Subject: New clear pepper mill for the table

Hello,

We supply tableware to restaurants and shops, and we need a hand-turned pepper mill with a clear body, so that staff and guests can see when it runs low. Bright metal-look trim should match our cutlery. We expect to sell 60,000 a year.

It has to stand in our table caddies. Each cell is 70 mm square, with a bar 190 mm above its floor. A small hand must be able to close round the mill, so keep it to 45 mm or less at the grip, and to 220 g empty. It should hold at least 75 ml of whole peppercorns, up to 5 mm each. Filling should need no tools, through a mouth at least 30 mm across.

Users must be able to set the grind with their fingers. The gap between the grinding faces should go from 0.2 mm or less up to at least 0.8 mm, and the setting must hold while they grind.

Hard corns take up to 0.8 N m at the hand, and that should not need more than 30 N from the fingers. Sooner or later somebody will force a jammed mill with about 3 N m, and nothing may break.

The ground pepper should fall straight out below. When the mill stands on the table, the grinding parts must stay at least 3 mm clear of it at every setting.

It will live among steam, salt and oily fingers, and be wiped with a damp cloth; it won't go in a dishwasher. Everything that touches pepper must meet Regulation (EC) 1935/2004 on food contact.

Materials, processes and suppliers are up to you.

Kind regards

## Design

**What the brief fixes**

Three loads size the parts: 0.8 N m in use, 3 N m in a jam, and the thrust of corns wedging the burrs apart, for which I allow 100 N. To keep 0.8 N m under 30 N, the hand needs a diameter of at least 2 × 0.8 / 30 = 53 mm. The caddy allows 70.

**1. Twist the top**

A crank with a 27 mm arm would also meet 30 N. But it pushes from one side, about 70 mm above the holding hand, which then has to resist 2.1 N m of rocking. A twisted top gives a pure couple and also closes the chamber. Its rim measures 63.5 mm after rounding, so 0.8 N m takes 25 N.

**2. A clear body that is slim but holds enough**

The waist is 40 mm. The bore is 34 mm at the mouth and 32.2 at the floor, which leaves 3.3 mm of wall at the waist. Over 101.5 mm of height, less the shaft, it holds 85 ml. A 30 mm bore of that length would hold only 69.

Glass would stay clear and resist scratches, but the body has about 71 cm³ of material. That is 178 g in glass and 85 g in acrylic, and the other pieces add 100 g. So glass breaks the 220 g limit, and body and top are acrylic.

**3. Grind at the foot, adjust at the top**

A stock ceramic pair does the grinding: a ring 24.5 × 12.2 mm that stands still and a cone 19.6 × 12.9 mm that turns inside it. A square shaft joins the cone to the top.

An adjuster at the foot would keep its setting through a refill, but fingers would have to reach into the dusty outlet, and the top would need a catch of its own. A nut on top of the shaft both holds the top down and sets the gap. The price is that each refill loses the setting.

The nut has an M5 × 0.8 thread, so one turn lifts the cone 0.8 mm. The cone travels 2.4 mm in three turns. Its faces slope at 25° to the axis, so the gap opens to about 2.4 × sin 25° = 1 mm. The fine stop is cone on ring; the coarse stop is the shaft's head on the bracket. The thread enters the nut by 5.1 to 7.5 mm, in a hole tapped 11 deep, so it never bottoms.

A spring round the shaft pushes the cone down and so pulls the nut onto its seat. With 0.6 mm wire, three active coils and 12 mm free length, it gives about 4 to 6 N. It is 5 mm long at the finest setting and solid at 3.6. Nut, top and shaft turn together, so grinding puts no steady torque on the nut.

**4. Keep hard torque out of brittle acrylic**

- The shaft is 5 mm square 304. A jam gives 3000 / (0.208 × 5³) = 115 MPa in shear. Annealed bar yields near 120 in shear, so I ask for cold-drawn bar with a tensile yield of 500 MPa, about 290 in shear.
- A loose square in bare acrylic would bear on its corners and craze them. A steel driver takes the shaft instead, with its 11 mm hexagon bonded into the top. Pressure on the acrylic is about 800 / (6 × 2.7 × 5.5 × 1.35) = 6.6 MPa in use and 25 in a jam.
- The ring sits in an acetal holder. Two 3 mm pegs, 37.4 mm apart, pass its torque to the body: 80 N each in a jam, or 11 MPa in shear. Their slots are 3.6 mm long radially, so small pitch errors don't stop them going in, and the two bracket screws needn't carry the torque.

**5. Let the thrust close inside the body**

Corns push the ring up. The holder's flange takes that to the body's lower seat. They push the cone down, and that load runs up the shaft to the nut, driver and top. The top's spigot turns on a ledge in the collar, over about 183 mm², so 100 N gives 0.55 MPa. The collar is plated ABS: it gives the bright band and covers the bond.

**6. A bracket that pepper can get past**

A bar 9 mm wide under the burrs carries the shaft's pivot. At the coarse stop it may take the whole 100 N. At the edge of its boss that is 50 × 10 / (9 × 2.6² / 6) = 49 MPa, against about 130 for PBT-GF30. Its underside is 5 mm above the table, and the pivot never comes lower.

**Making 60,000 a year**

- Body: injection moulded. The waist needs a split cavity, and a core from each end forms chamber and skirt.
- Top: injection moulded and parted at the rim. A dish cores out the thick flare, and the sprue stub is milled and polished.
- Collar: moulded in ABS and chrome plated, with the bore masked for bond and bearing.
- Holder and bracket: two-plate moulds without slides.
- Driver: cold formed like a nut.
- Shaft: sawn from square bar, turned at both ends, riveted to its washer.
- Nut: turned and tapped in C260 brass, which contains no added lead, then ribbed and chrome plated.
- Spring: coiled with closed ends.
- Bought: burrs, M4 washer and two 2.2 × 12 thread-cutting screws, which stress acrylic less than thread-forming ones.

**Assembly**

1. Bond the collar to the body and the driver into the top.
2. Press the ring into the holder, and seat the holder in the body from below.
3. Rivet the washer to the shaft; slide on the cone and the spring.
4. Pass the shaft up through the ring, fit the bracket over its pivot and drive both screws.
5. Set the top on the square and run the nut down.

**Check against the brief**

- Caddy, 70 × 190 mm: met, 63.5 × 170.
- Grip, 45 mm: met, 40 at the waist.
- Empty mass, 220 g: met, 185 by calculation (body 85, top 33, shaft 29, burrs 13, the rest 25).
- 75 ml: met, 85.
- Corns of 5 mm: 6.2 mm is free between spring and ring. Large corns may still arch and need a shake; to be tested.
- Filling: met, no tools and a 34 mm mouth, with the shaft standing in it.
- Gap, 0.2 to 0.8 mm: met on centre, from contact to about 1 mm. Play may put the cone an estimated 0.17 mm off centre, so teeth can touch in the last half turn, with 2 × 0.17 × cos 25° = 0.3 mm open opposite. So 0.2 mm all round isn't shown, and the fits of pivot and cone must be tightened.
- Setting holds while grinding: to be tested.
- 30 N at the fingers: met at the rim, 25 N. The top has no slip washer: at 100 N of thrust and an assumed friction of 0.2, its ledge would use 100 × 0.2 × 18.7 = 370 N mm of the 0.8 N m. What reaches the burrs is to be tested; if it's too little, the ledge needs such a washer.
- Jam, 3 N m: not shown as a whole. The shaft holds, at 115 of 290 MPa, and the pegs, at 11 of about 50. The tension at the corners of the driver's pocket must be worked out, and so must the thrust: if it grows with the torque, to 375 N, the bracket sees 185 MPa at the coarse stop and needs a thicker bar. The ceramic burrs are to be tested.
- Table clearance, 3 mm: met, 5.
- 60,000 a year: hard tooling and automatic turning suit it, but the body's cooling time must be worked out to set the number of cavities.
- Clear body and bright trim: met, in acrylic and chrome. The match to the cutlery is to be judged on a plated sample.
- Pepper falls out below: past both sides of the bracket. Nearly a third of the outlet lies over its bar, where some may settle. The bar's flat top must slope off to both sides; then to be tested.
- Food contact, and life among steam, salt and oil: to be tested on finished pieces.

Known trade-offs: a little pepper drops where the mill stands, since nothing closes the foot. The burrs cut only clockwise. The thick acrylic needs long cooling. The screws hold in bare acrylic, so they shouldn't be taken out often.

design.py (build123d, millimetres) builds the pieces and their assembly, and ends with product, the parts list, where each made piece names the folder of its shop programs. Its other words: bodies: what moves as one, the first standing still; joins: how the copies of a body hold; joints: a tree, each at 0 in the pose drawn; holds_by: the pair that keeps a setting, or hand, or load; stops: copies that meet at the end of a range; followers: pushed along until they touch; springs: their two ends; order: each copy with the way it comes from, and how far; show: about six seconds of the product at work; set: formed after fitting; comes_out: pulls right out; prop: only held or worked on; yearly: how many are made in a year; spec: the ratings, loads, sizes and flows of such a product.

FILE: design.py
"""Clear acrylic pepper mill: the top turns a cone inside a toothed ring, and the nut sets the gap."""
import math
import random

from build123d import *


HEIGHT = 170
DRAFT, BORE_DRAFT = 1, 0.5
PLAY = 0.3  # in moulded fits
FIT = 0.1  # in the fits that centre and drive the burrs
ROOT_R = 0.3  # in the small corners of neck, collar and spigot

# Body
FOOT_D, WAIST_D, WAIST_Z, SHOULDER_D, COLLAR_Z = 55, 40, 92, 42, 124
NECK_D, NECK_H = 38.8, 5.5  # inside the collar
BORE_D, FLOOR_Z, SEAT_D, SEAT_Z = 34, 28, 30.4, 22
SKIRT_WALL, SKIRT_TOP_D, SKIRT_STEP_Z, SKIRT_STEP = 5.5, 42.6, 11.5, 0.3
SCREW_D, SCREW_L, SCREW_SPAN = 2.2, 12, 37.4
PILOT_D, PILOT_DEPTH, PILOT_LEAD, SCREW_HOLE_D = 1.9, 9, 1, 2.5  # for 2.2 x 12 thread-cutting screws
PEG_D, PEG_H, PEG_SLOT_L = 3, 2, 3.6  # key the holder's flange to the body
BRACKET_TURN = 36
FLOOR_D = BORE_D - 2 * (COLLAR_Z + NECK_H - FLOOR_Z) * math.tan(math.radians(BORE_DRAFT))

# Collar
BAND_LOW_D, BAND_D, BAND_H, STEP_D, COLLAR_H = 42.3, 44.2, 8.7, 42.2, 11
JOURNAL_D, JOURNAL_PLAY, GLUE_GAP = 40, 0.4, 0.3
THRUST_Z = 7.5  # the ledge in the collar on which the top turns

# Top
TOP_GAP, TOP_H = 0.5, 25
TOP_LOW_D, TOP_MID_D, TOP_RIM_D, RIM_R = 44.6, 51.8, 65.2, 1
RECESS_D = 35
RECESS_H, BOSS_D, BOSS_H = 13, 15.5, 8
DISH_D, DISH_FLOOR_D, DISH_DEPTH = 56, 40, 8  # cores out the top behind its rim
PAD_D, PAD_H = 19, 3  # round the driver, above the dish's floor
FUNNEL_D = 13  # leads the shaft's tip into the driver
TOP_Z = COLLAR_Z + COLLAR_H + TOP_GAP
SPIGOT_H = COLLAR_H + TOP_GAP - THRUST_Z
PAD_Z = TOP_H - DISH_DEPTH + PAD_H

# Driver: the metal bush bonded into the top
HEX_AF, HEX_R, HEX_H, BUSH_D, DRIVER_H = 11, 0.8, 5.5, 9, 13
ENTRY_D, DRIVER_WEB, DRIVER_GAP = 8.4, 1.2, 0.2

# Nut
NUT_Z = TOP_Z + PAD_Z
NUT_H, NUT_D, NUT_NECK_D, NUT_CHAMFER = HEIGHT - NUT_Z, 15, 8.8, 0.3
COVE_R, COVE_H, BEAD_R, BEAD_H, CROWN_H = 3.4, 3, 2.5, 4.2, 0.9
RIBS, RIB_MODULE = 48, 0.3
THREAD_D, PITCH, TAP_DEPTH, DRILL_DEPTH = 5, 0.8, 11, 12.3  # M5
BEAD_Z = NUT_H - CROWN_H - BEAD_H / 2
BEAD_EDGE = NUT_D / 2 - BEAD_R + math.sqrt(BEAD_R ** 2 - (BEAD_H / 2) ** 2)
CROWN_R = (BEAD_EDGE ** 2 + CROWN_H ** 2) / (2 * CROWN_H)

# Bracket
BRACKET_Z, BAR_T, BRACKET_T, BRACKET_W = 5, 2.6, 1.6, 9.5
LEDGE_X, LEDGE_W, LEDGE_GAP = 10.6, 4, 0.3  # stand clear under the pressed-in outer burr and keep it from dropping out
BEARING_D, BEARING_H = 8, 5  # the boss in which the shaft's pivot runs
SLEEVE_D = 4.5  # round the screws

# Burrs: a stock ceramic pair, ring 24.5 x 12.2 and cone 19.6 x 12.9
RING_Z, RING_D, RING_H, CONE_D, CONE_H = 11, 24.5, 12.2, 19.6, 12.9
CONE_ANGLE, RIM_H, FINE_H, FINE_DEPTH, CONE_TOP_D = 25, 0.6, 4.5, 0.5, 12.4
CONE_TEETH, RING_TEETH, FLUTES, FUNNEL_TEETH = 30, 36, 4, 12
FINE_TWIST, FLUTE_TWIST, FUNNEL_TWIST = 2, 5, 3  # degrees a mm of height
FLUTE_ROWS = ((0, 18, 12), (2.5, 13.5, 8.6), (5, 10, 6), (9, 7.4, 4.2), (CONE_H, 6.8, 3.9))  # z, tip, root
FUNNEL_ROWS = ((3, 6.8, 7.8), (6, 8.7, 9.7), (9, 10, 10.6), (RING_H, 10.4, 10.7))  # z, tip, root
NOTCH_W, NOTCH_DEPTH, CONE_RECESS_D = 3, 0.6, 11
FINER, COARSER = 1, 1.4  # the cone's travel each way from a medium grind
CONE_Z = RING_Z - RIM_H - FINER

# Holder: the white cup round the outer burr
HOLDER_D, FLANGE_D, FLANGE_T = 26.8, 42, 2.2
GATE_FLAT = 0.6  # depth of the flat on the flange's rim
FEED_D, HOPPER_D, BRIDGE_Z, BRIDGE_W, BRIDGE_T = 22.8, 27.6, 27.5, 2.6, 2.2
HUB_D, HUB_T, GUIDE_D = 10, 1.4, 7
GRIP_RIBS, GRIP_RIB_R, GRIP_RIB_H, CRUSH = 6, 0.6, 9, 0.1  # centre the outer burr
FLANGE_Z, SPRING_SEAT_Z = SEAT_Z - FLANGE_T, BRIDGE_Z + BRIDGE_T - HUB_T

# Shaft
SQUARE, SQUARE_R, SHAFT_TURN = 5, 0.6, 22
SOCKET = SQUARE + FIT  # square holes in the driver and the cone
WASHER_D, WASHER_BORE, WASHER_T = 9, 4.3, 0.8  # ISO 7089 M4
HEAD_D, HEAD_H, RIVET_D, PIVOT_D = 5.5, 0.7, WASHER_BORE - FIT, 3.5
THREAD_L, ENGAGED, RELIEF_D, RELIEF_W, TIP_CHAMFER = 9.5, 6.5, 3.9, 1.5, 0.7
TAIL_L = WASHER_T + HEAD_H + BEARING_H
SHAFT_Z = BRACKET_Z + TAIL_L + COARSER
SHAFT_L = NUT_Z + ENGAGED - SHAFT_Z

# Spring
SPRING_D, WIRE_D, COILS, SPRING_FREE = 8.4, 0.6, 3, 12
SPRING_Z = CONE_Z + CONE_H
SPRING_L = SPRING_SEAT_Z - SPRING_Z

# The filling
CORN_D, FILL_H, CORN_ROWS, CORNS_ROUND = 4.4, 70, 18, 19

STANDING = (Align.CENTER, Align.CENTER, Align.MIN)


def lean(height, angle=DRAFT):
    """How far a drafted wall leans over its height."""
    return height * math.tan(math.radians(angle))


def corners(sketch, *points):
    """The sketch's vertices nearest to these points."""
    return [sketch.vertices().sort_by_distance(p)[0] for p in points]


def saw_teeth(count, tip_r, root_r, turn, face=0.25, land=0.12):
    """Outline of teeth with a steep face, a narrow land and a sloping back; face and land in pitches."""
    steps = ((root_r, 0), (tip_r, face), (tip_r, face + land))
    way = 1 if tip_r > root_r else -1
    points = [Vector(r, 0).rotate(Axis.Z, turn + way * (k + part) * 360 / count) for k in range(count) for r, part in steps]
    return points[::way]


def bevel_r(height):
    """Radius of the fine teeth's tips at a height above their wide end."""
    return CONE_D / 2 - lean(height, CONE_ANGLE)


def make_body():
    foot, floor, seat, neck_top = FOOT_D / 2, FLOOR_D / 2, SEAT_D / 2, COLLAR_Z + NECK_H
    step = SKIRT_TOP_D / 2 + lean(SEAT_Z - SKIRT_STEP_Z)
    with BuildPart() as body:
        with BuildSketch(Plane.XZ) as section:
            with BuildLine():
                ThreePointArc((foot, 0), (WAIST_D / 2, WAIST_Z), (SHOULDER_D / 2, COLLAR_Z))
                Polyline((SHOULDER_D / 2, COLLAR_Z), (NECK_D / 2, COLLAR_Z), (NECK_D / 2 - lean(NECK_H), neck_top),
                         (BORE_D / 2, neck_top), (floor, FLOOR_Z), (seat - lean(FLOOR_Z - SEAT_Z), FLOOR_Z), (seat, SEAT_Z),
                         (SKIRT_TOP_D / 2, SEAT_Z), (step, SKIRT_STEP_Z + SKIRT_STEP), (step + SKIRT_STEP, SKIRT_STEP_Z),
                         (foot - SKIRT_WALL, 0), (foot, 0))
            make_face()
            fillet(corners(section, (floor, FLOOR_Z)), 0.8)
            fillet(corners(section, (foot, 0), (foot - SKIRT_WALL, 0)), 0.8)
            fillet(corners(section, (SHOULDER_D / 2, COLLAR_Z), (SKIRT_TOP_D / 2, SEAT_Z), (seat, SEAT_Z), (BORE_D / 2, neck_top)), 0.4)
            fillet(corners(section, (NECK_D / 2, COLLAR_Z)), ROOT_R)
        revolve(axis=Axis.Z)
        # Radial slots for the holder's pegs: their flanks take the torque, their length the scatter of two mouldings
        with BuildSketch(Plane.XY.offset(SEAT_Z)):
            with PolarLocations(SCREW_SPAN / 2, 2, 90):
                SlotOverall(PEG_SLOT_L, PEG_D + FIT)
        extrude(amount=PEG_H + PLAY, taper=DRAFT, mode=Mode.SUBTRACT)
        # Pilot holes, relieved at their mouths
        for d, depth in ((PILOT_D, PILOT_DEPTH), (SCREW_HOLE_D, PILOT_LEAD)):
            with BuildSketch(Plane.XY.offset(SEAT_Z)):
                with PolarLocations(SCREW_SPAN / 2, 2):
                    Circle(d / 2)
            extrude(amount=depth, taper=BORE_DRAFT, mode=Mode.SUBTRACT)
    return body.part


def make_collar():
    socket, socket_h = (NECK_D + GLUE_GAP) / 2, NECK_H + PLAY
    step_top, ledge_root = (STEP_D / 2 - lean(COLLAR_H - BAND_H), COLLAR_H), (JOURNAL_D / 2 - lean(COLLAR_H - THRUST_Z), THRUST_Z)
    with BuildPart() as collar:
        with BuildSketch(Plane.XZ) as section:
            Polygon((socket, 0), (BAND_LOW_D / 2, 0), (BAND_D / 2, BAND_H), (STEP_D / 2, BAND_H + 0.3), step_top, (JOURNAL_D / 2, COLLAR_H),
                    ledge_root, (BORE_D / 2, THRUST_Z), (BORE_D / 2, socket_h), (socket - lean(socket_h), socket_h), align=None)
            fillet(corners(section, step_top, (STEP_D / 2, BAND_H), (BAND_LOW_D / 2, 0)), 0.5)
            fillet(corners(section, (socket, 0), (socket, socket_h), (JOURNAL_D / 2, COLLAR_H), ledge_root, (BORE_D / 2, THRUST_Z)), ROOT_R)
        revolve(axis=Axis.Z)
    return collar.part


def make_top():
    spigot, recess, bore = (JOURNAL_D - JOURNAL_PLAY) / 2, RECESS_D / 2, (BUSH_D + DRIVER_GAP) / 2
    boss_z, dish_z = RECESS_H - BOSS_H, TOP_H - DISH_DEPTH
    rim, dish_edge, dish_floor = (TOP_RIM_D / 2, TOP_H), (DISH_D / 2, TOP_H), (DISH_FLOOR_D / 2, dish_z)
    pad_root, pad_edge = (PAD_D / 2 + lean(PAD_H, 20), dish_z), (PAD_D / 2, PAD_Z)
    roof_edge, boss_root, boss_edge = (recess - lean(RECESS_H), RECESS_H), (BOSS_D / 2 + lean(BOSS_H), RECESS_H), (BOSS_D / 2, boss_z)
    spigot_tip = (recess + lean(SPIGOT_H), -SPIGOT_H), (spigot - lean(SPIGOT_H), -SPIGOT_H)
    with BuildPart() as top:
        with BuildSketch(Plane.XZ) as section:
            with BuildLine():
                ThreePointArc((TOP_LOW_D / 2, 0), (TOP_MID_D / 2, TOP_H / 2), rim)
                Line(rim, dish_edge)
                TangentArc(dish_floor, dish_edge, tangent=(1, 0))
                Polyline(dish_floor, pad_root, pad_edge, (bore + lean(DRIVER_H, BORE_DRAFT), PAD_Z), (bore, PAD_Z - DRIVER_H),
                         (FUNNEL_D / 2, boss_z), boss_edge, boss_root, roof_edge, *spigot_tip, (spigot, 0), (TOP_LOW_D / 2, 0))
            make_face()
            fillet(corners(section, rim), RIM_R)
            fillet(corners(section, dish_edge, boss_root), 2)
            fillet(corners(section, roof_edge, boss_edge, pad_root, pad_edge), 1)
            fillet(corners(section, (spigot, 0)), 0.8)
            fillet(corners(section, (TOP_LOW_D / 2, 0)), 0.5)
            fillet(corners(section, *spigot_tip), ROOT_R)
        revolve(axis=Axis.Z)
        # Pocket for the driver's head, which lies on its floor
        with BuildSketch(Plane.XY.offset(PAD_Z - HEX_H)) as pocket:
            RegularPolygon((HEX_AF + DRIVER_GAP) / 2, 6, major_radius=False)
            fillet(pocket.vertices(), HEX_R)
        extrude(amount=HEX_H, taper=-BORE_DRAFT, mode=Mode.SUBTRACT)
    return top.part


def make_driver():
    """Takes the torque from the top on its hexagon and gives it to the shaft's square; the nut bears on its head."""
    with BuildPart() as driver:
        Cylinder(BUSH_D / 2, DRIVER_H, align=STANDING)
        with BuildSketch(Plane.XY.offset(DRIVER_H)) as head:
            RegularPolygon(HEX_AF / 2, 6, major_radius=False)
            fillet(head.vertices(), HEX_R)
        extrude(amount=-HEX_H)
        with BuildSketch():
            RectangleRounded(SOCKET, SOCKET, SQUARE_R)
        extrude(amount=DRIVER_H - DRIVER_WEB, mode=Mode.SUBTRACT)
        Cone(ENTRY_D / 2, 0, ENTRY_D / 2, align=STANDING, mode=Mode.SUBTRACT)
        Hole(SOCKET / 2)
    return driver.part


def make_nut():
    neck, core, rib_depth = NUT_NECK_D / 2, (THREAD_D - PITCH) / 2, 2.25 * RIB_MODULE
    bead_low, bead_high = (BEAD_EDGE, BEAD_Z - BEAD_H / 2), (BEAD_EDGE, BEAD_Z + BEAD_H / 2)
    with BuildPart() as nut:
        with BuildSketch(Plane.XZ):
            with BuildLine():
                stem = Polyline((0, NUT_H), (0, DRILL_DEPTH + 0.6 * core), (core, DRILL_DEPTH), (core, TAP_DEPTH), (THREAD_D / 2, TAP_DEPTH),
                                (THREAD_D / 2, 0), (neck - NUT_CHAMFER, 0), (neck, NUT_CHAMFER), (neck, bead_low[1] - COVE_H))
                RadiusArc(stem @ 1, bead_low, COVE_R)
                RadiusArc(bead_high, bead_low, BEAD_R)
                RadiusArc((0, NUT_H), bead_high, CROWN_R)
            make_face()
        revolve(axis=Axis.Z)
        # Grooves between the ribs of the grip
        with BuildSketch():
            with PolarLocations((NUT_D - rib_depth) / 2 + 0.05, RIBS, 180 / RIBS):
                Trapezoid(2.5 * RIB_MODULE, rib_depth + 0.1, 70, rotation=90)
        extrude(amount=NUT_H, mode=Mode.SUBTRACT)
    return nut.part


def make_bar(rivet_l):
    """Drawn square bar, turned to a rivet step of this length and a pivot below, threaded above; tip and corners have lead-ins."""
    shoulder, relief, thread = SHAFT_L - THREAD_L, RELIEF_D / 2, THREAD_D / 2
    with BuildPart() as bar:
        with BuildSketch():
            Circle(PIVOT_D / 2)
        extrude(amount=-TAIL_L)
        chamfer(bar.edges().sort_by(Axis.Z)[0], ROOT_R)
        with BuildSketch():
            Circle(RIVET_D / 2)
        extrude(amount=-rivet_l)
        with BuildSketch():
            RectangleRounded(SQUARE, SQUARE, SQUARE_R)
        extrude(amount=shoulder)
        with BuildSketch(Plane.XZ):
            Polygon((relief, shoulder), (2 * relief, shoulder - relief), (2 * relief, shoulder), align=None)
        revolve(axis=Axis.Z, mode=Mode.SUBTRACT)
        with BuildSketch(Plane.XZ):
            Polygon((0, shoulder), (relief, shoulder), (relief, shoulder + RELIEF_W), (thread, shoulder + RELIEF_W),
                    (thread, SHAFT_L - TIP_CHAMFER), (thread - TIP_CHAMFER, SHAFT_L), (0, SHAFT_L), align=None)
        revolve(axis=Axis.Z)
    return bar.part


def make_shaft():
    """The rivet step is spread into a head under the washer that carries the cone; the pivot runs in the bracket."""
    with BuildPart() as shaft:
        with BuildSketch(Plane.XY.offset(-WASHER_T)):
            Circle(HEAD_D / 2)
        extrude(amount=-HEAD_H)
        fillet(shaft.edges().sort_by(Axis.Z)[0], ROOT_R)
        add(make_bar(WASHER_T))
    return shaft.part


def make_washer():
    with BuildPart() as washer:
        Cylinder(WASHER_D / 2, WASHER_T, align=STANDING)
        Hole(WASHER_BORE / 2)
    return washer.part


def make_inner_burr():
    fine_top, recess_h = RIM_H + FINE_H, SHAFT_Z - CONE_Z
    with BuildPart() as cone:
        # Fine teeth round the wide end, steep faces leading clockwise
        with BuildSketch():
            Polygon(*saw_teeth(CONE_TEETH, CONE_D / 2, CONE_D / 2 - FINE_DEPTH, 0), align=None)
        extrude(amount=RIM_H)
        for z in (0, FINE_H):
            with BuildSketch(Plane.XY.offset(RIM_H + z)):
                Polygon(*saw_teeth(CONE_TEETH, bevel_r(z), bevel_r(z) - FINE_DEPTH, -FINE_TWIST * z), align=None)
        loft(ruled=True)
        with Locations((0, 0, fine_top)):
            Cone(bevel_r(FINE_H) - FINE_DEPTH - 0.1, CONE_TOP_D / 2, CONE_H - fine_top, align=STANDING)
        # Helical flutes, whose leading faces overhang and screw the corns down into the fine teeth
        for z, tip, root in FLUTE_ROWS:
            with BuildSketch(Plane.XY.offset(z)):
                Polygon(*saw_teeth(FLUTES, tip, root, 10 + FLUTE_TWIST * (CONE_H - z), 0.08, 0.15), align=None)
        loft(mode=Mode.INTERSECT)
        with BuildSketch():
            RectangleRounded(SOCKET, SOCKET, SQUARE_R)
        extrude(amount=CONE_H, mode=Mode.SUBTRACT)
        # Recess for the shaft's washer and the bracket's boss
        with BuildSketch():
            Circle(CONE_RECESS_D / 2)
        extrude(amount=recess_h, taper=10, mode=Mode.SUBTRACT)
    return cone.part


def make_outer_burr():
    with BuildPart() as ring:
        Cylinder(RING_D / 2, RING_H, align=STANDING)
        chamfer(ring.edges().filter_by(GeomType.CIRCLE), 0.2)
        with PolarLocations(RING_D / 2, 2, 90):
            Box(2 * NOTCH_DEPTH + FIT, NOTCH_W + FIT, RING_H, align=STANDING, mode=Mode.SUBTRACT)
        # Fine teeth in the outlet bevel, crossing those of the cone
        for z in (0, FINE_H + 1):
            with BuildSketch(Plane.XY.offset(z)):
                Polygon(*saw_teeth(RING_TEETH, bevel_r(z), bevel_r(z) + FINE_DEPTH, FINE_TWIST * z), align=None)
        loft(ruled=True, mode=Mode.SUBTRACT)
        # Cracking teeth in the funnel, which lean over the corns that the cone sweeps round
        for z, tip, root in FUNNEL_ROWS:
            with BuildSketch(Plane.XY.offset(z)):
                Polygon(*saw_teeth(FUNNEL_TEETH, tip, root, 8 - FUNNEL_TWIST * (RING_H - z), 0.08), align=None)
        loft(mode=Mode.SUBTRACT)
    return ring.part


def make_holder():
    outer, pocket, feed, spigot = HOLDER_D / 2, (RING_D + FIT) / 2, FEED_D / 2, (SEAT_D - PLAY) / 2
    rim_z, shoulder_z = RING_Z + PLAY, RING_Z + RING_H  # the burr stands out of the rim, over the bracket's ledges
    with BuildPart() as holder:
        # Slim bridge over the hopper; just above it the shaft's corners stir the corns
        with BuildSketch(Plane.XY.offset(shoulder_z)):
            Rectangle(SEAT_D - 1, BRIDGE_W)
        extrude(amount=BRIDGE_Z + BRIDGE_T - shoulder_z, taper=DRAFT)
        with BuildSketch(Plane.XY.offset(shoulder_z)):
            Circle(feed)
        extrude(amount=BRIDGE_Z - shoulder_z, taper=DRAFT, mode=Mode.SUBTRACT)
        # Hub: seats the spring, and keeps the shaft upright while the top is off
        with BuildSketch(Plane.XY.offset(BRIDGE_Z)):
            Circle(HUB_D / 2)
        extrude(amount=BRIDGE_T, taper=DRAFT)
        with Locations(Pos(0, 0, BRIDGE_Z) * Rot(180, 0, 0)):
            CounterBoreHole(GUIDE_D / 2, (SPRING_D + PLAY) / 2, SPRING_SEAT_Z - BRIDGE_Z, BRIDGE_T)
        # Cup, flange, and the hopper that leads the corns into the burrs
        with BuildSketch(Plane.XZ) as section:
            Polygon((pocket + lean(RING_H, BORE_DRAFT), rim_z), (outer - lean(FLANGE_Z - rim_z), rim_z), (outer, FLANGE_Z),
                    (FLANGE_D / 2, FLANGE_Z), (FLANGE_D / 2, SEAT_Z), (spigot, SEAT_Z), (spigot - lean(FLOOR_Z - SEAT_Z), FLOOR_Z),
                    (HOPPER_D / 2, FLOOR_Z), (feed, shoulder_z), (pocket, shoulder_z), align=None)
            fillet(corners(section, (outer, FLANGE_Z), (spigot, SEAT_Z), (FLANGE_D / 2, SEAT_Z)), 0.4)
        revolve(axis=Axis.Z)
        # Flat that keeps the gate's stub clear of the body
        split(bisect_by=Plane.XZ.offset(GATE_FLAT - FLANGE_D / 2))
        # Keys for the outer burr's notches, and crush ribs that centre it
        with BuildSketch(Plane.XY.offset(shoulder_z)):
            with PolarLocations(RING_D / 2, 2, 90):
                Rectangle(2 * NOTCH_DEPTH, NOTCH_W)
        extrude(amount=rim_z - shoulder_z, taper=BORE_DRAFT)
        with BuildSketch(Plane.XY.offset(shoulder_z)):
            with PolarLocations(RING_D / 2 - CRUSH + GRIP_RIB_R, GRIP_RIBS):
                Circle(GRIP_RIB_R)
            Circle(pocket + PLAY, mode=Mode.INTERSECT)
        extrude(amount=-GRIP_RIB_H)
        # Pegs that pass the grinding torque to the body
        with BuildSketch(Plane.XY.offset(SEAT_Z)):
            with PolarLocations(SCREW_SPAN / 2, 2, 90):
                Circle(PEG_D / 2)
        extrude(amount=PEG_H, taper=DRAFT)
        # Slots for the bracket's sleeves
        with BuildSketch(Plane.XY.offset(FLANGE_Z)):
            with PolarLocations(SCREW_SPAN / 2 + SLEEVE_D - PLAY, 2):
                SlotCenterToCenter(2 * SLEEVE_D, SLEEVE_D + FIT)
        extrude(amount=FLANGE_T, mode=Mode.SUBTRACT)
    return holder.part


def stirrup_section():
    """The bracket seen from the side: a bar under the burrs, two legs that hug the holder, and two feet."""
    leg, bar_z, foot_z = (HOLDER_D + FIT) / 2, BRACKET_Z + BAR_T, FLANGE_Z - BRACKET_T
    heel = leg - lean(FLANGE_Z - bar_z)
    outer_heel, bends = (heel + BRACKET_T, BRACKET_Z), [(leg + BRACKET_T, foot_z), (leg, FLANGE_Z), (heel, bar_z)]
    with BuildSketch() as section:
        Polygon((0, BRACKET_Z), outer_heel, bends[0], (FLANGE_D / 2, foot_z), (FLANGE_D / 2, FLANGE_Z), *bends[1:], (0, bar_z), align=None)
        fillet(corners(section, outer_heel), 1.2)
        fillet(corners(section, *bends), 0.4)
        mirror(about=Plane.YZ)
    return section.sketch

def make_bracket():
    side, ledge_end = stirrup_section(), (HOLDER_D + BRACKET_T) / 2
    with BuildPart() as bracket:
        with BuildSketch(Plane.XZ):
            add(side)
        extrude(amount=BRACKET_W, both=True)
        with BuildSketch(Plane.XY.offset(FLANGE_Z)):
            SlotOverall(FLANGE_D, BRACKET_W)
        extrude(amount=BRACKET_Z - FLANGE_Z, taper=DRAFT, mode=Mode.INTERSECT)
        with BuildSketch(Plane.XY.offset(BRACKET_Z + BAR_T)):
            with PolarLocations((LEDGE_X + ledge_end) / 2, 2):
                Rectangle(ledge_end - LEDGE_X, LEDGE_W)
        extrude(amount=RING_Z - LEDGE_GAP - BRACKET_Z - BAR_T, taper=DRAFT)
        # Bearing for the shaft's pivot, open below so that dust falls through
        with BuildSketch(Plane.XY.offset(BRACKET_Z + BAR_T)):
            Circle(BEARING_D / 2)
        extrude(amount=BEARING_H - BAR_T, taper=DRAFT)
        with Locations((0, 0, BRACKET_Z + BEARING_H)):
            CounterSinkHole((PIVOT_D + FIT) / 2, (PIVOT_D + FIT) / 2 + ROOT_R, counter_sink_angle=90)
        # Sleeves through the holder's flange: they centre the bracket and take the screws' clamp
        with BuildSketch(Plane.XY.offset(FLANGE_Z)):
            with PolarLocations(SCREW_SPAN / 2, 2):
                Circle(SLEEVE_D / 2)
        extrude(amount=FLANGE_T)
        with PolarLocations(SCREW_SPAN / 2, 2):
            Hole(SCREW_HOLE_D / 2)
    return bracket.part


def make_spring():
    with BuildPart() as spring:
        with BuildSketch():
            Circle(SPRING_D / 2)
            Circle(SPRING_D / 2 - WIRE_D, mode=Mode.SUBTRACT)
        extrude(amount=SPRING_L)
    return spring.part


def make_screw():
    """Pan-head screw with a cutting flute in its point (type BT), for brittle plastics."""
    shank = SCREW_D / 2
    with BuildPart() as screw:
        with BuildSketch(Plane.XZ):
            Polygon((0, -SCREW_L), (0.2, -SCREW_L), (shank, 1.8 - SCREW_L), (shank, 0), (2.1, 0), (2.1, 1.1), (1.4, 1.8), (0, 1.8), align=None)
        revolve(axis=Axis.Z)
        with Locations((0.3, 0, -SCREW_L)):
            Box(shank, shank, 3, align=Align.MIN, mode=Mode.SUBTRACT)
        # Cross recess
        with BuildSketch(Plane.XY.offset(1.8)):
            Rectangle(2.2, 0.5)
            Rectangle(0.5, 2.2)
        extrude(amount=-1, mode=Mode.SUBTRACT)
    return screw.part


def make_peppercorns():
    chance, corn, bridge_top = random.Random(1), CORN_D / 2, BRIDGE_Z + BRIDGE_T + PLAY - FLOOR_Z
    low, heights = FLOOR_D / 2 - corn, [corn + row * (FILL_H - corn) / (CORN_ROWS - 1) for row in range(CORN_ROWS)]
    high = low + lean(FILL_H, BORE_DRAFT)
    rings = [(low + lean(z - corn, BORE_DRAFT), z, CORNS_ROUND) for z in heights]
    rings += [(high - CORN_D, FILL_H + 0.6, 12), (GUIDE_D / 2 + corn, FILL_H, 6)]
    corns = []
    for row, (r, z, count) in enumerate(rings):
        scatter = 0.1 if row else 0  # the lowest row lies on the hopper's rim
        for k in range(count):
            turn = 360 * (k + row / 2 + chance.uniform(-scatter, scatter) / 2) / count
            place = Rot(0, 0, turn) * Pos(r, 0, z + corn * chance.uniform(-scatter, scatter)) * Rot(0, 0, 180)
            corns.append(place * Sphere(corn * chance.uniform(1 - 1.5 * scatter, 1 - 0.3 * scatter)))
    inner, hub = GUIDE_D / 2 + 0.5, HUB_D / 2 + 0.5
    with BuildPart() as heap:
        with BuildSketch(Plane.XZ):
            Polygon((inner, bridge_top), (hub, bridge_top), (hub, 1), (low - 0.4, 1), (high - 0.4, FILL_H - 0.5), (inner, FILL_H - 0.5), align=None)
        revolve(axis=Axis.Z)
        add(corns)
        Box(SEAT_D, BRIDGE_W + PLAY, bridge_top, align=STANDING, mode=Mode.SUBTRACT)
    return heap.part


if __name__ == "__main__":
    fixed, turning, screw = Rot(0, 0, BRACKET_TURN), Rot(0, 0, SHAFT_TURN), make_screw()
    assembly = Compound(children=[
        fixed * make_body(),  # Body-1
        Pos(0, 0, COLLAR_Z) * make_collar(),  # Collar-1
        fixed * make_holder(),  # Holder-1
        fixed * Pos(0, 0, RING_Z) * make_outer_burr(),  # Outer burr-1
        fixed * make_bracket(),  # Bracket-1
        *[fixed * Pos(side * SCREW_SPAN / 2, 0, FLANGE_Z - BRACKET_T) * Rot(180, 0, 0) * screw for side in (-1, 1)],  # Screw
        turning * Pos(0, 0, SHAFT_Z) * make_shaft(),  # Shaft-1
        Pos(0, 0, SHAFT_Z - WASHER_T) * make_washer(),  # Washer-1
        turning * Pos(0, 0, CONE_Z) * make_inner_burr(),  # Inner burr-1
        Pos(0, 0, SPRING_Z) * make_spring(),  # Spring-1
        fixed * Pos(0, 0, FLOOR_Z) * make_peppercorns(),  # Peppercorns-1
        turning * Pos(0, 0, TOP_Z) * make_top(),  # Top-1
        turning * Pos(0, 0, NUT_Z - DRIVER_H) * make_driver(),  # Driver-1
        Pos(0, 0, NUT_Z) * make_nut(),  # Nut-1
    ])

UP, DOWN = [0, 0, 1], [0, 0, -1]
NUT_FINE, NUT_COARSE, NUT_OFF = (round(360 * way / PITCH) for way in (FINER, -COARSER, -ENGAGED - PITCH))
product = {
    "name": "Clear acrylic pepper mill",
    "yearly": 60000,
    "pieces": {
        "Body": {"folder": "body", "material": "acrylic", "finish": "clear"},
        "Top": {"folder": "top", "material": "acrylic", "finish": "clear"},
        "Driver": {"folder": "driver", "material": "stainless steel 304", "finish": "stainless steel"},
        "Collar": {"folder": "collar", "material": "ABS", "finish": "chrome"},
        "Nut": {"folder": "nut", "material": "brass C260", "finish": "chrome",
                "threads": [{"male": False, "d": THREAD_D, "pitch": PITCH, "from": [0, 0, 0], "to": [0, 0, TAP_DEPTH]}]},
        "Shaft": {"folder": "shaft", "material": "stainless steel 304", "finish": "stainless steel", "set": True,  # cold drawn, yield 500 MPa or more
                  "threads": [{"male": True, "d": THREAD_D, "pitch": PITCH, "from": [0, 0, SHAFT_L], "to": [0, 0, SHAFT_L - THREAD_L + RELIEF_W]}]},
        "Holder": {"folder": "holder", "material": "acetal (POM)", "finish": "white plastic"},
        "Bracket": {"folder": "bracket", "material": "PBT-GF30", "finish": "black plastic"},
        "Outer burr": {"bought": "stock ceramic ring burr 24.5 x 12.2", "material": "alumina ceramic", "finish": "white ceramic", "grams": 8},
        "Inner burr": {"bought": "stock ceramic cone burr 19.6 x 12.9", "material": "alumina ceramic", "finish": "white ceramic", "grams": 5},
        "Spring": {"folder": "spring", "material": "stainless spring steel 301", "finish": "stainless steel"},
        "Washer": {"bought": "ISO7089 M4", "material": "stainless steel 304", "finish": "stainless steel"},
        "Screw": {"bought": f"TAPPING {SCREW_D}x{SCREW_L}", "material": "stainless steel 304", "finish": "stainless steel"},
        "Peppercorns": {"bought": "whole black peppercorns, one filling", "prop": True, "finish": "#2b1c12 paint", "material": "pepper", "grams": 28},
    },
    "bodies": {"frame": ["Body-1"], "top": ["Top-1", "Driver-1"], "spindle": ["Shaft-1", "Washer-1", "Inner burr-1"], "nut": ["Nut-1"]},
    "joins": [["Collar-1", "Body-1", "glue"], ["Driver-1", "Top-1", "glue"], ["Outer burr-1", "Holder-1", "press"],
              ["Shaft-1", "Washer-1", "stake"], ["Peppercorns-1", "Holder-1", "rests"]],
    "joints": [
        {"name": "grind", "type": "hinge", "on": "frame", "moves": "top", "at": [0, 0, TOP_Z], "axis": DOWN},
        {"name": "lift", "type": "slide", "on": "top", "moves": "spindle", "at": [0, 0, TOP_Z + RECESS_H], "axis": UP, "range": [-COARSER, FINER]},
        {"name": "adjust", "type": "screw", "on": "spindle", "moves": "nut", "at": [0, 0, NUT_Z], "axis": DOWN, "pitch": PITCH,
         "range": [NUT_OFF, NUT_FINE], "holds_by": ["Nut-1", "Driver-1"], "comes_out": True},
    ],
    "followers": [{"joint": "lift", "between": ["Nut-1", "Driver-1"], "toward": -1}],
    "stops": [{"joint": "lift", "at": FINER, "between": ["Inner burr-1", "Outer burr-1"]},
              {"joint": "lift", "at": -COARSER, "between": ["Shaft-1", "Bracket-1"]}],
    "springs": [{"copy": "Spring-1", "from": ["spindle", [0, 0, SPRING_Z]], "to": ["frame", [0, 0, SPRING_SEAT_Z]]}],
    "order": [
        {"put": ["Body-1"]},
        {"put": ["Collar-1"], "from": UP, "travel": 15},
        {"group": "cup", "steps": [{"put": ["Holder-1"]}, {"put": ["Outer burr-1"], "from": DOWN, "travel": 15}]},
        {"put": ["@cup"], "from": DOWN, "travel": 40},
        {"group": "spindle", "steps": [{"put": ["Washer-1"]},
                                       {"put": ["Shaft-1"], "from": UP, "travel": 15},
                                       {"put": ["Inner burr-1"], "from": UP, "travel": HEIGHT},
                                       {"put": ["Spring-1"], "from": UP, "travel": HEIGHT}]},
        {"put": ["@spindle"], "from": DOWN, "travel": HEIGHT},
        {"put": ["Bracket-1"], "from": DOWN, "travel": 30},
        {"put": ["Screw-1", "Screw-2"], "from": DOWN, "travel": 35},
        # Poured in loose
        {"put": ["Peppercorns-1"], "from": UP, "travel": HEIGHT},
        {"group": "top", "steps": [{"put": ["Top-1"]}, {"put": ["Driver-1"], "from": UP, "travel": 20}]},
        {"put": ["@top"], "from": UP, "travel": 40},
        {"put": ["Nut-1"], "from": UP, "travel": 15},
    ],
    "show": [{"move": {"adjust": NUT_COARSE}, "seconds": 1},
             {"move": {"adjust": NUT_FINE / 2}, "seconds": 1.5},
             {"move": {"grind": 720}, "seconds": 3.5, "steady": True}],
    "spec": {"size": [63.5, 63.5, HEIGHT],
             "work": [{"drive": "adjust", "by": "finger", "out": "lift", "travel": FINER + COARSER}],
             "loads": [{"joint": "grind", "newton_metres": 0.8}, {"on": "Inner burr-1", "newtons": 100, "way": DOWN},
                       {"on": "Bracket-1", "newtons": 100, "way": DOWN, "at": [0, 0, BRACKET_Z + BEARING_H]}]},
}
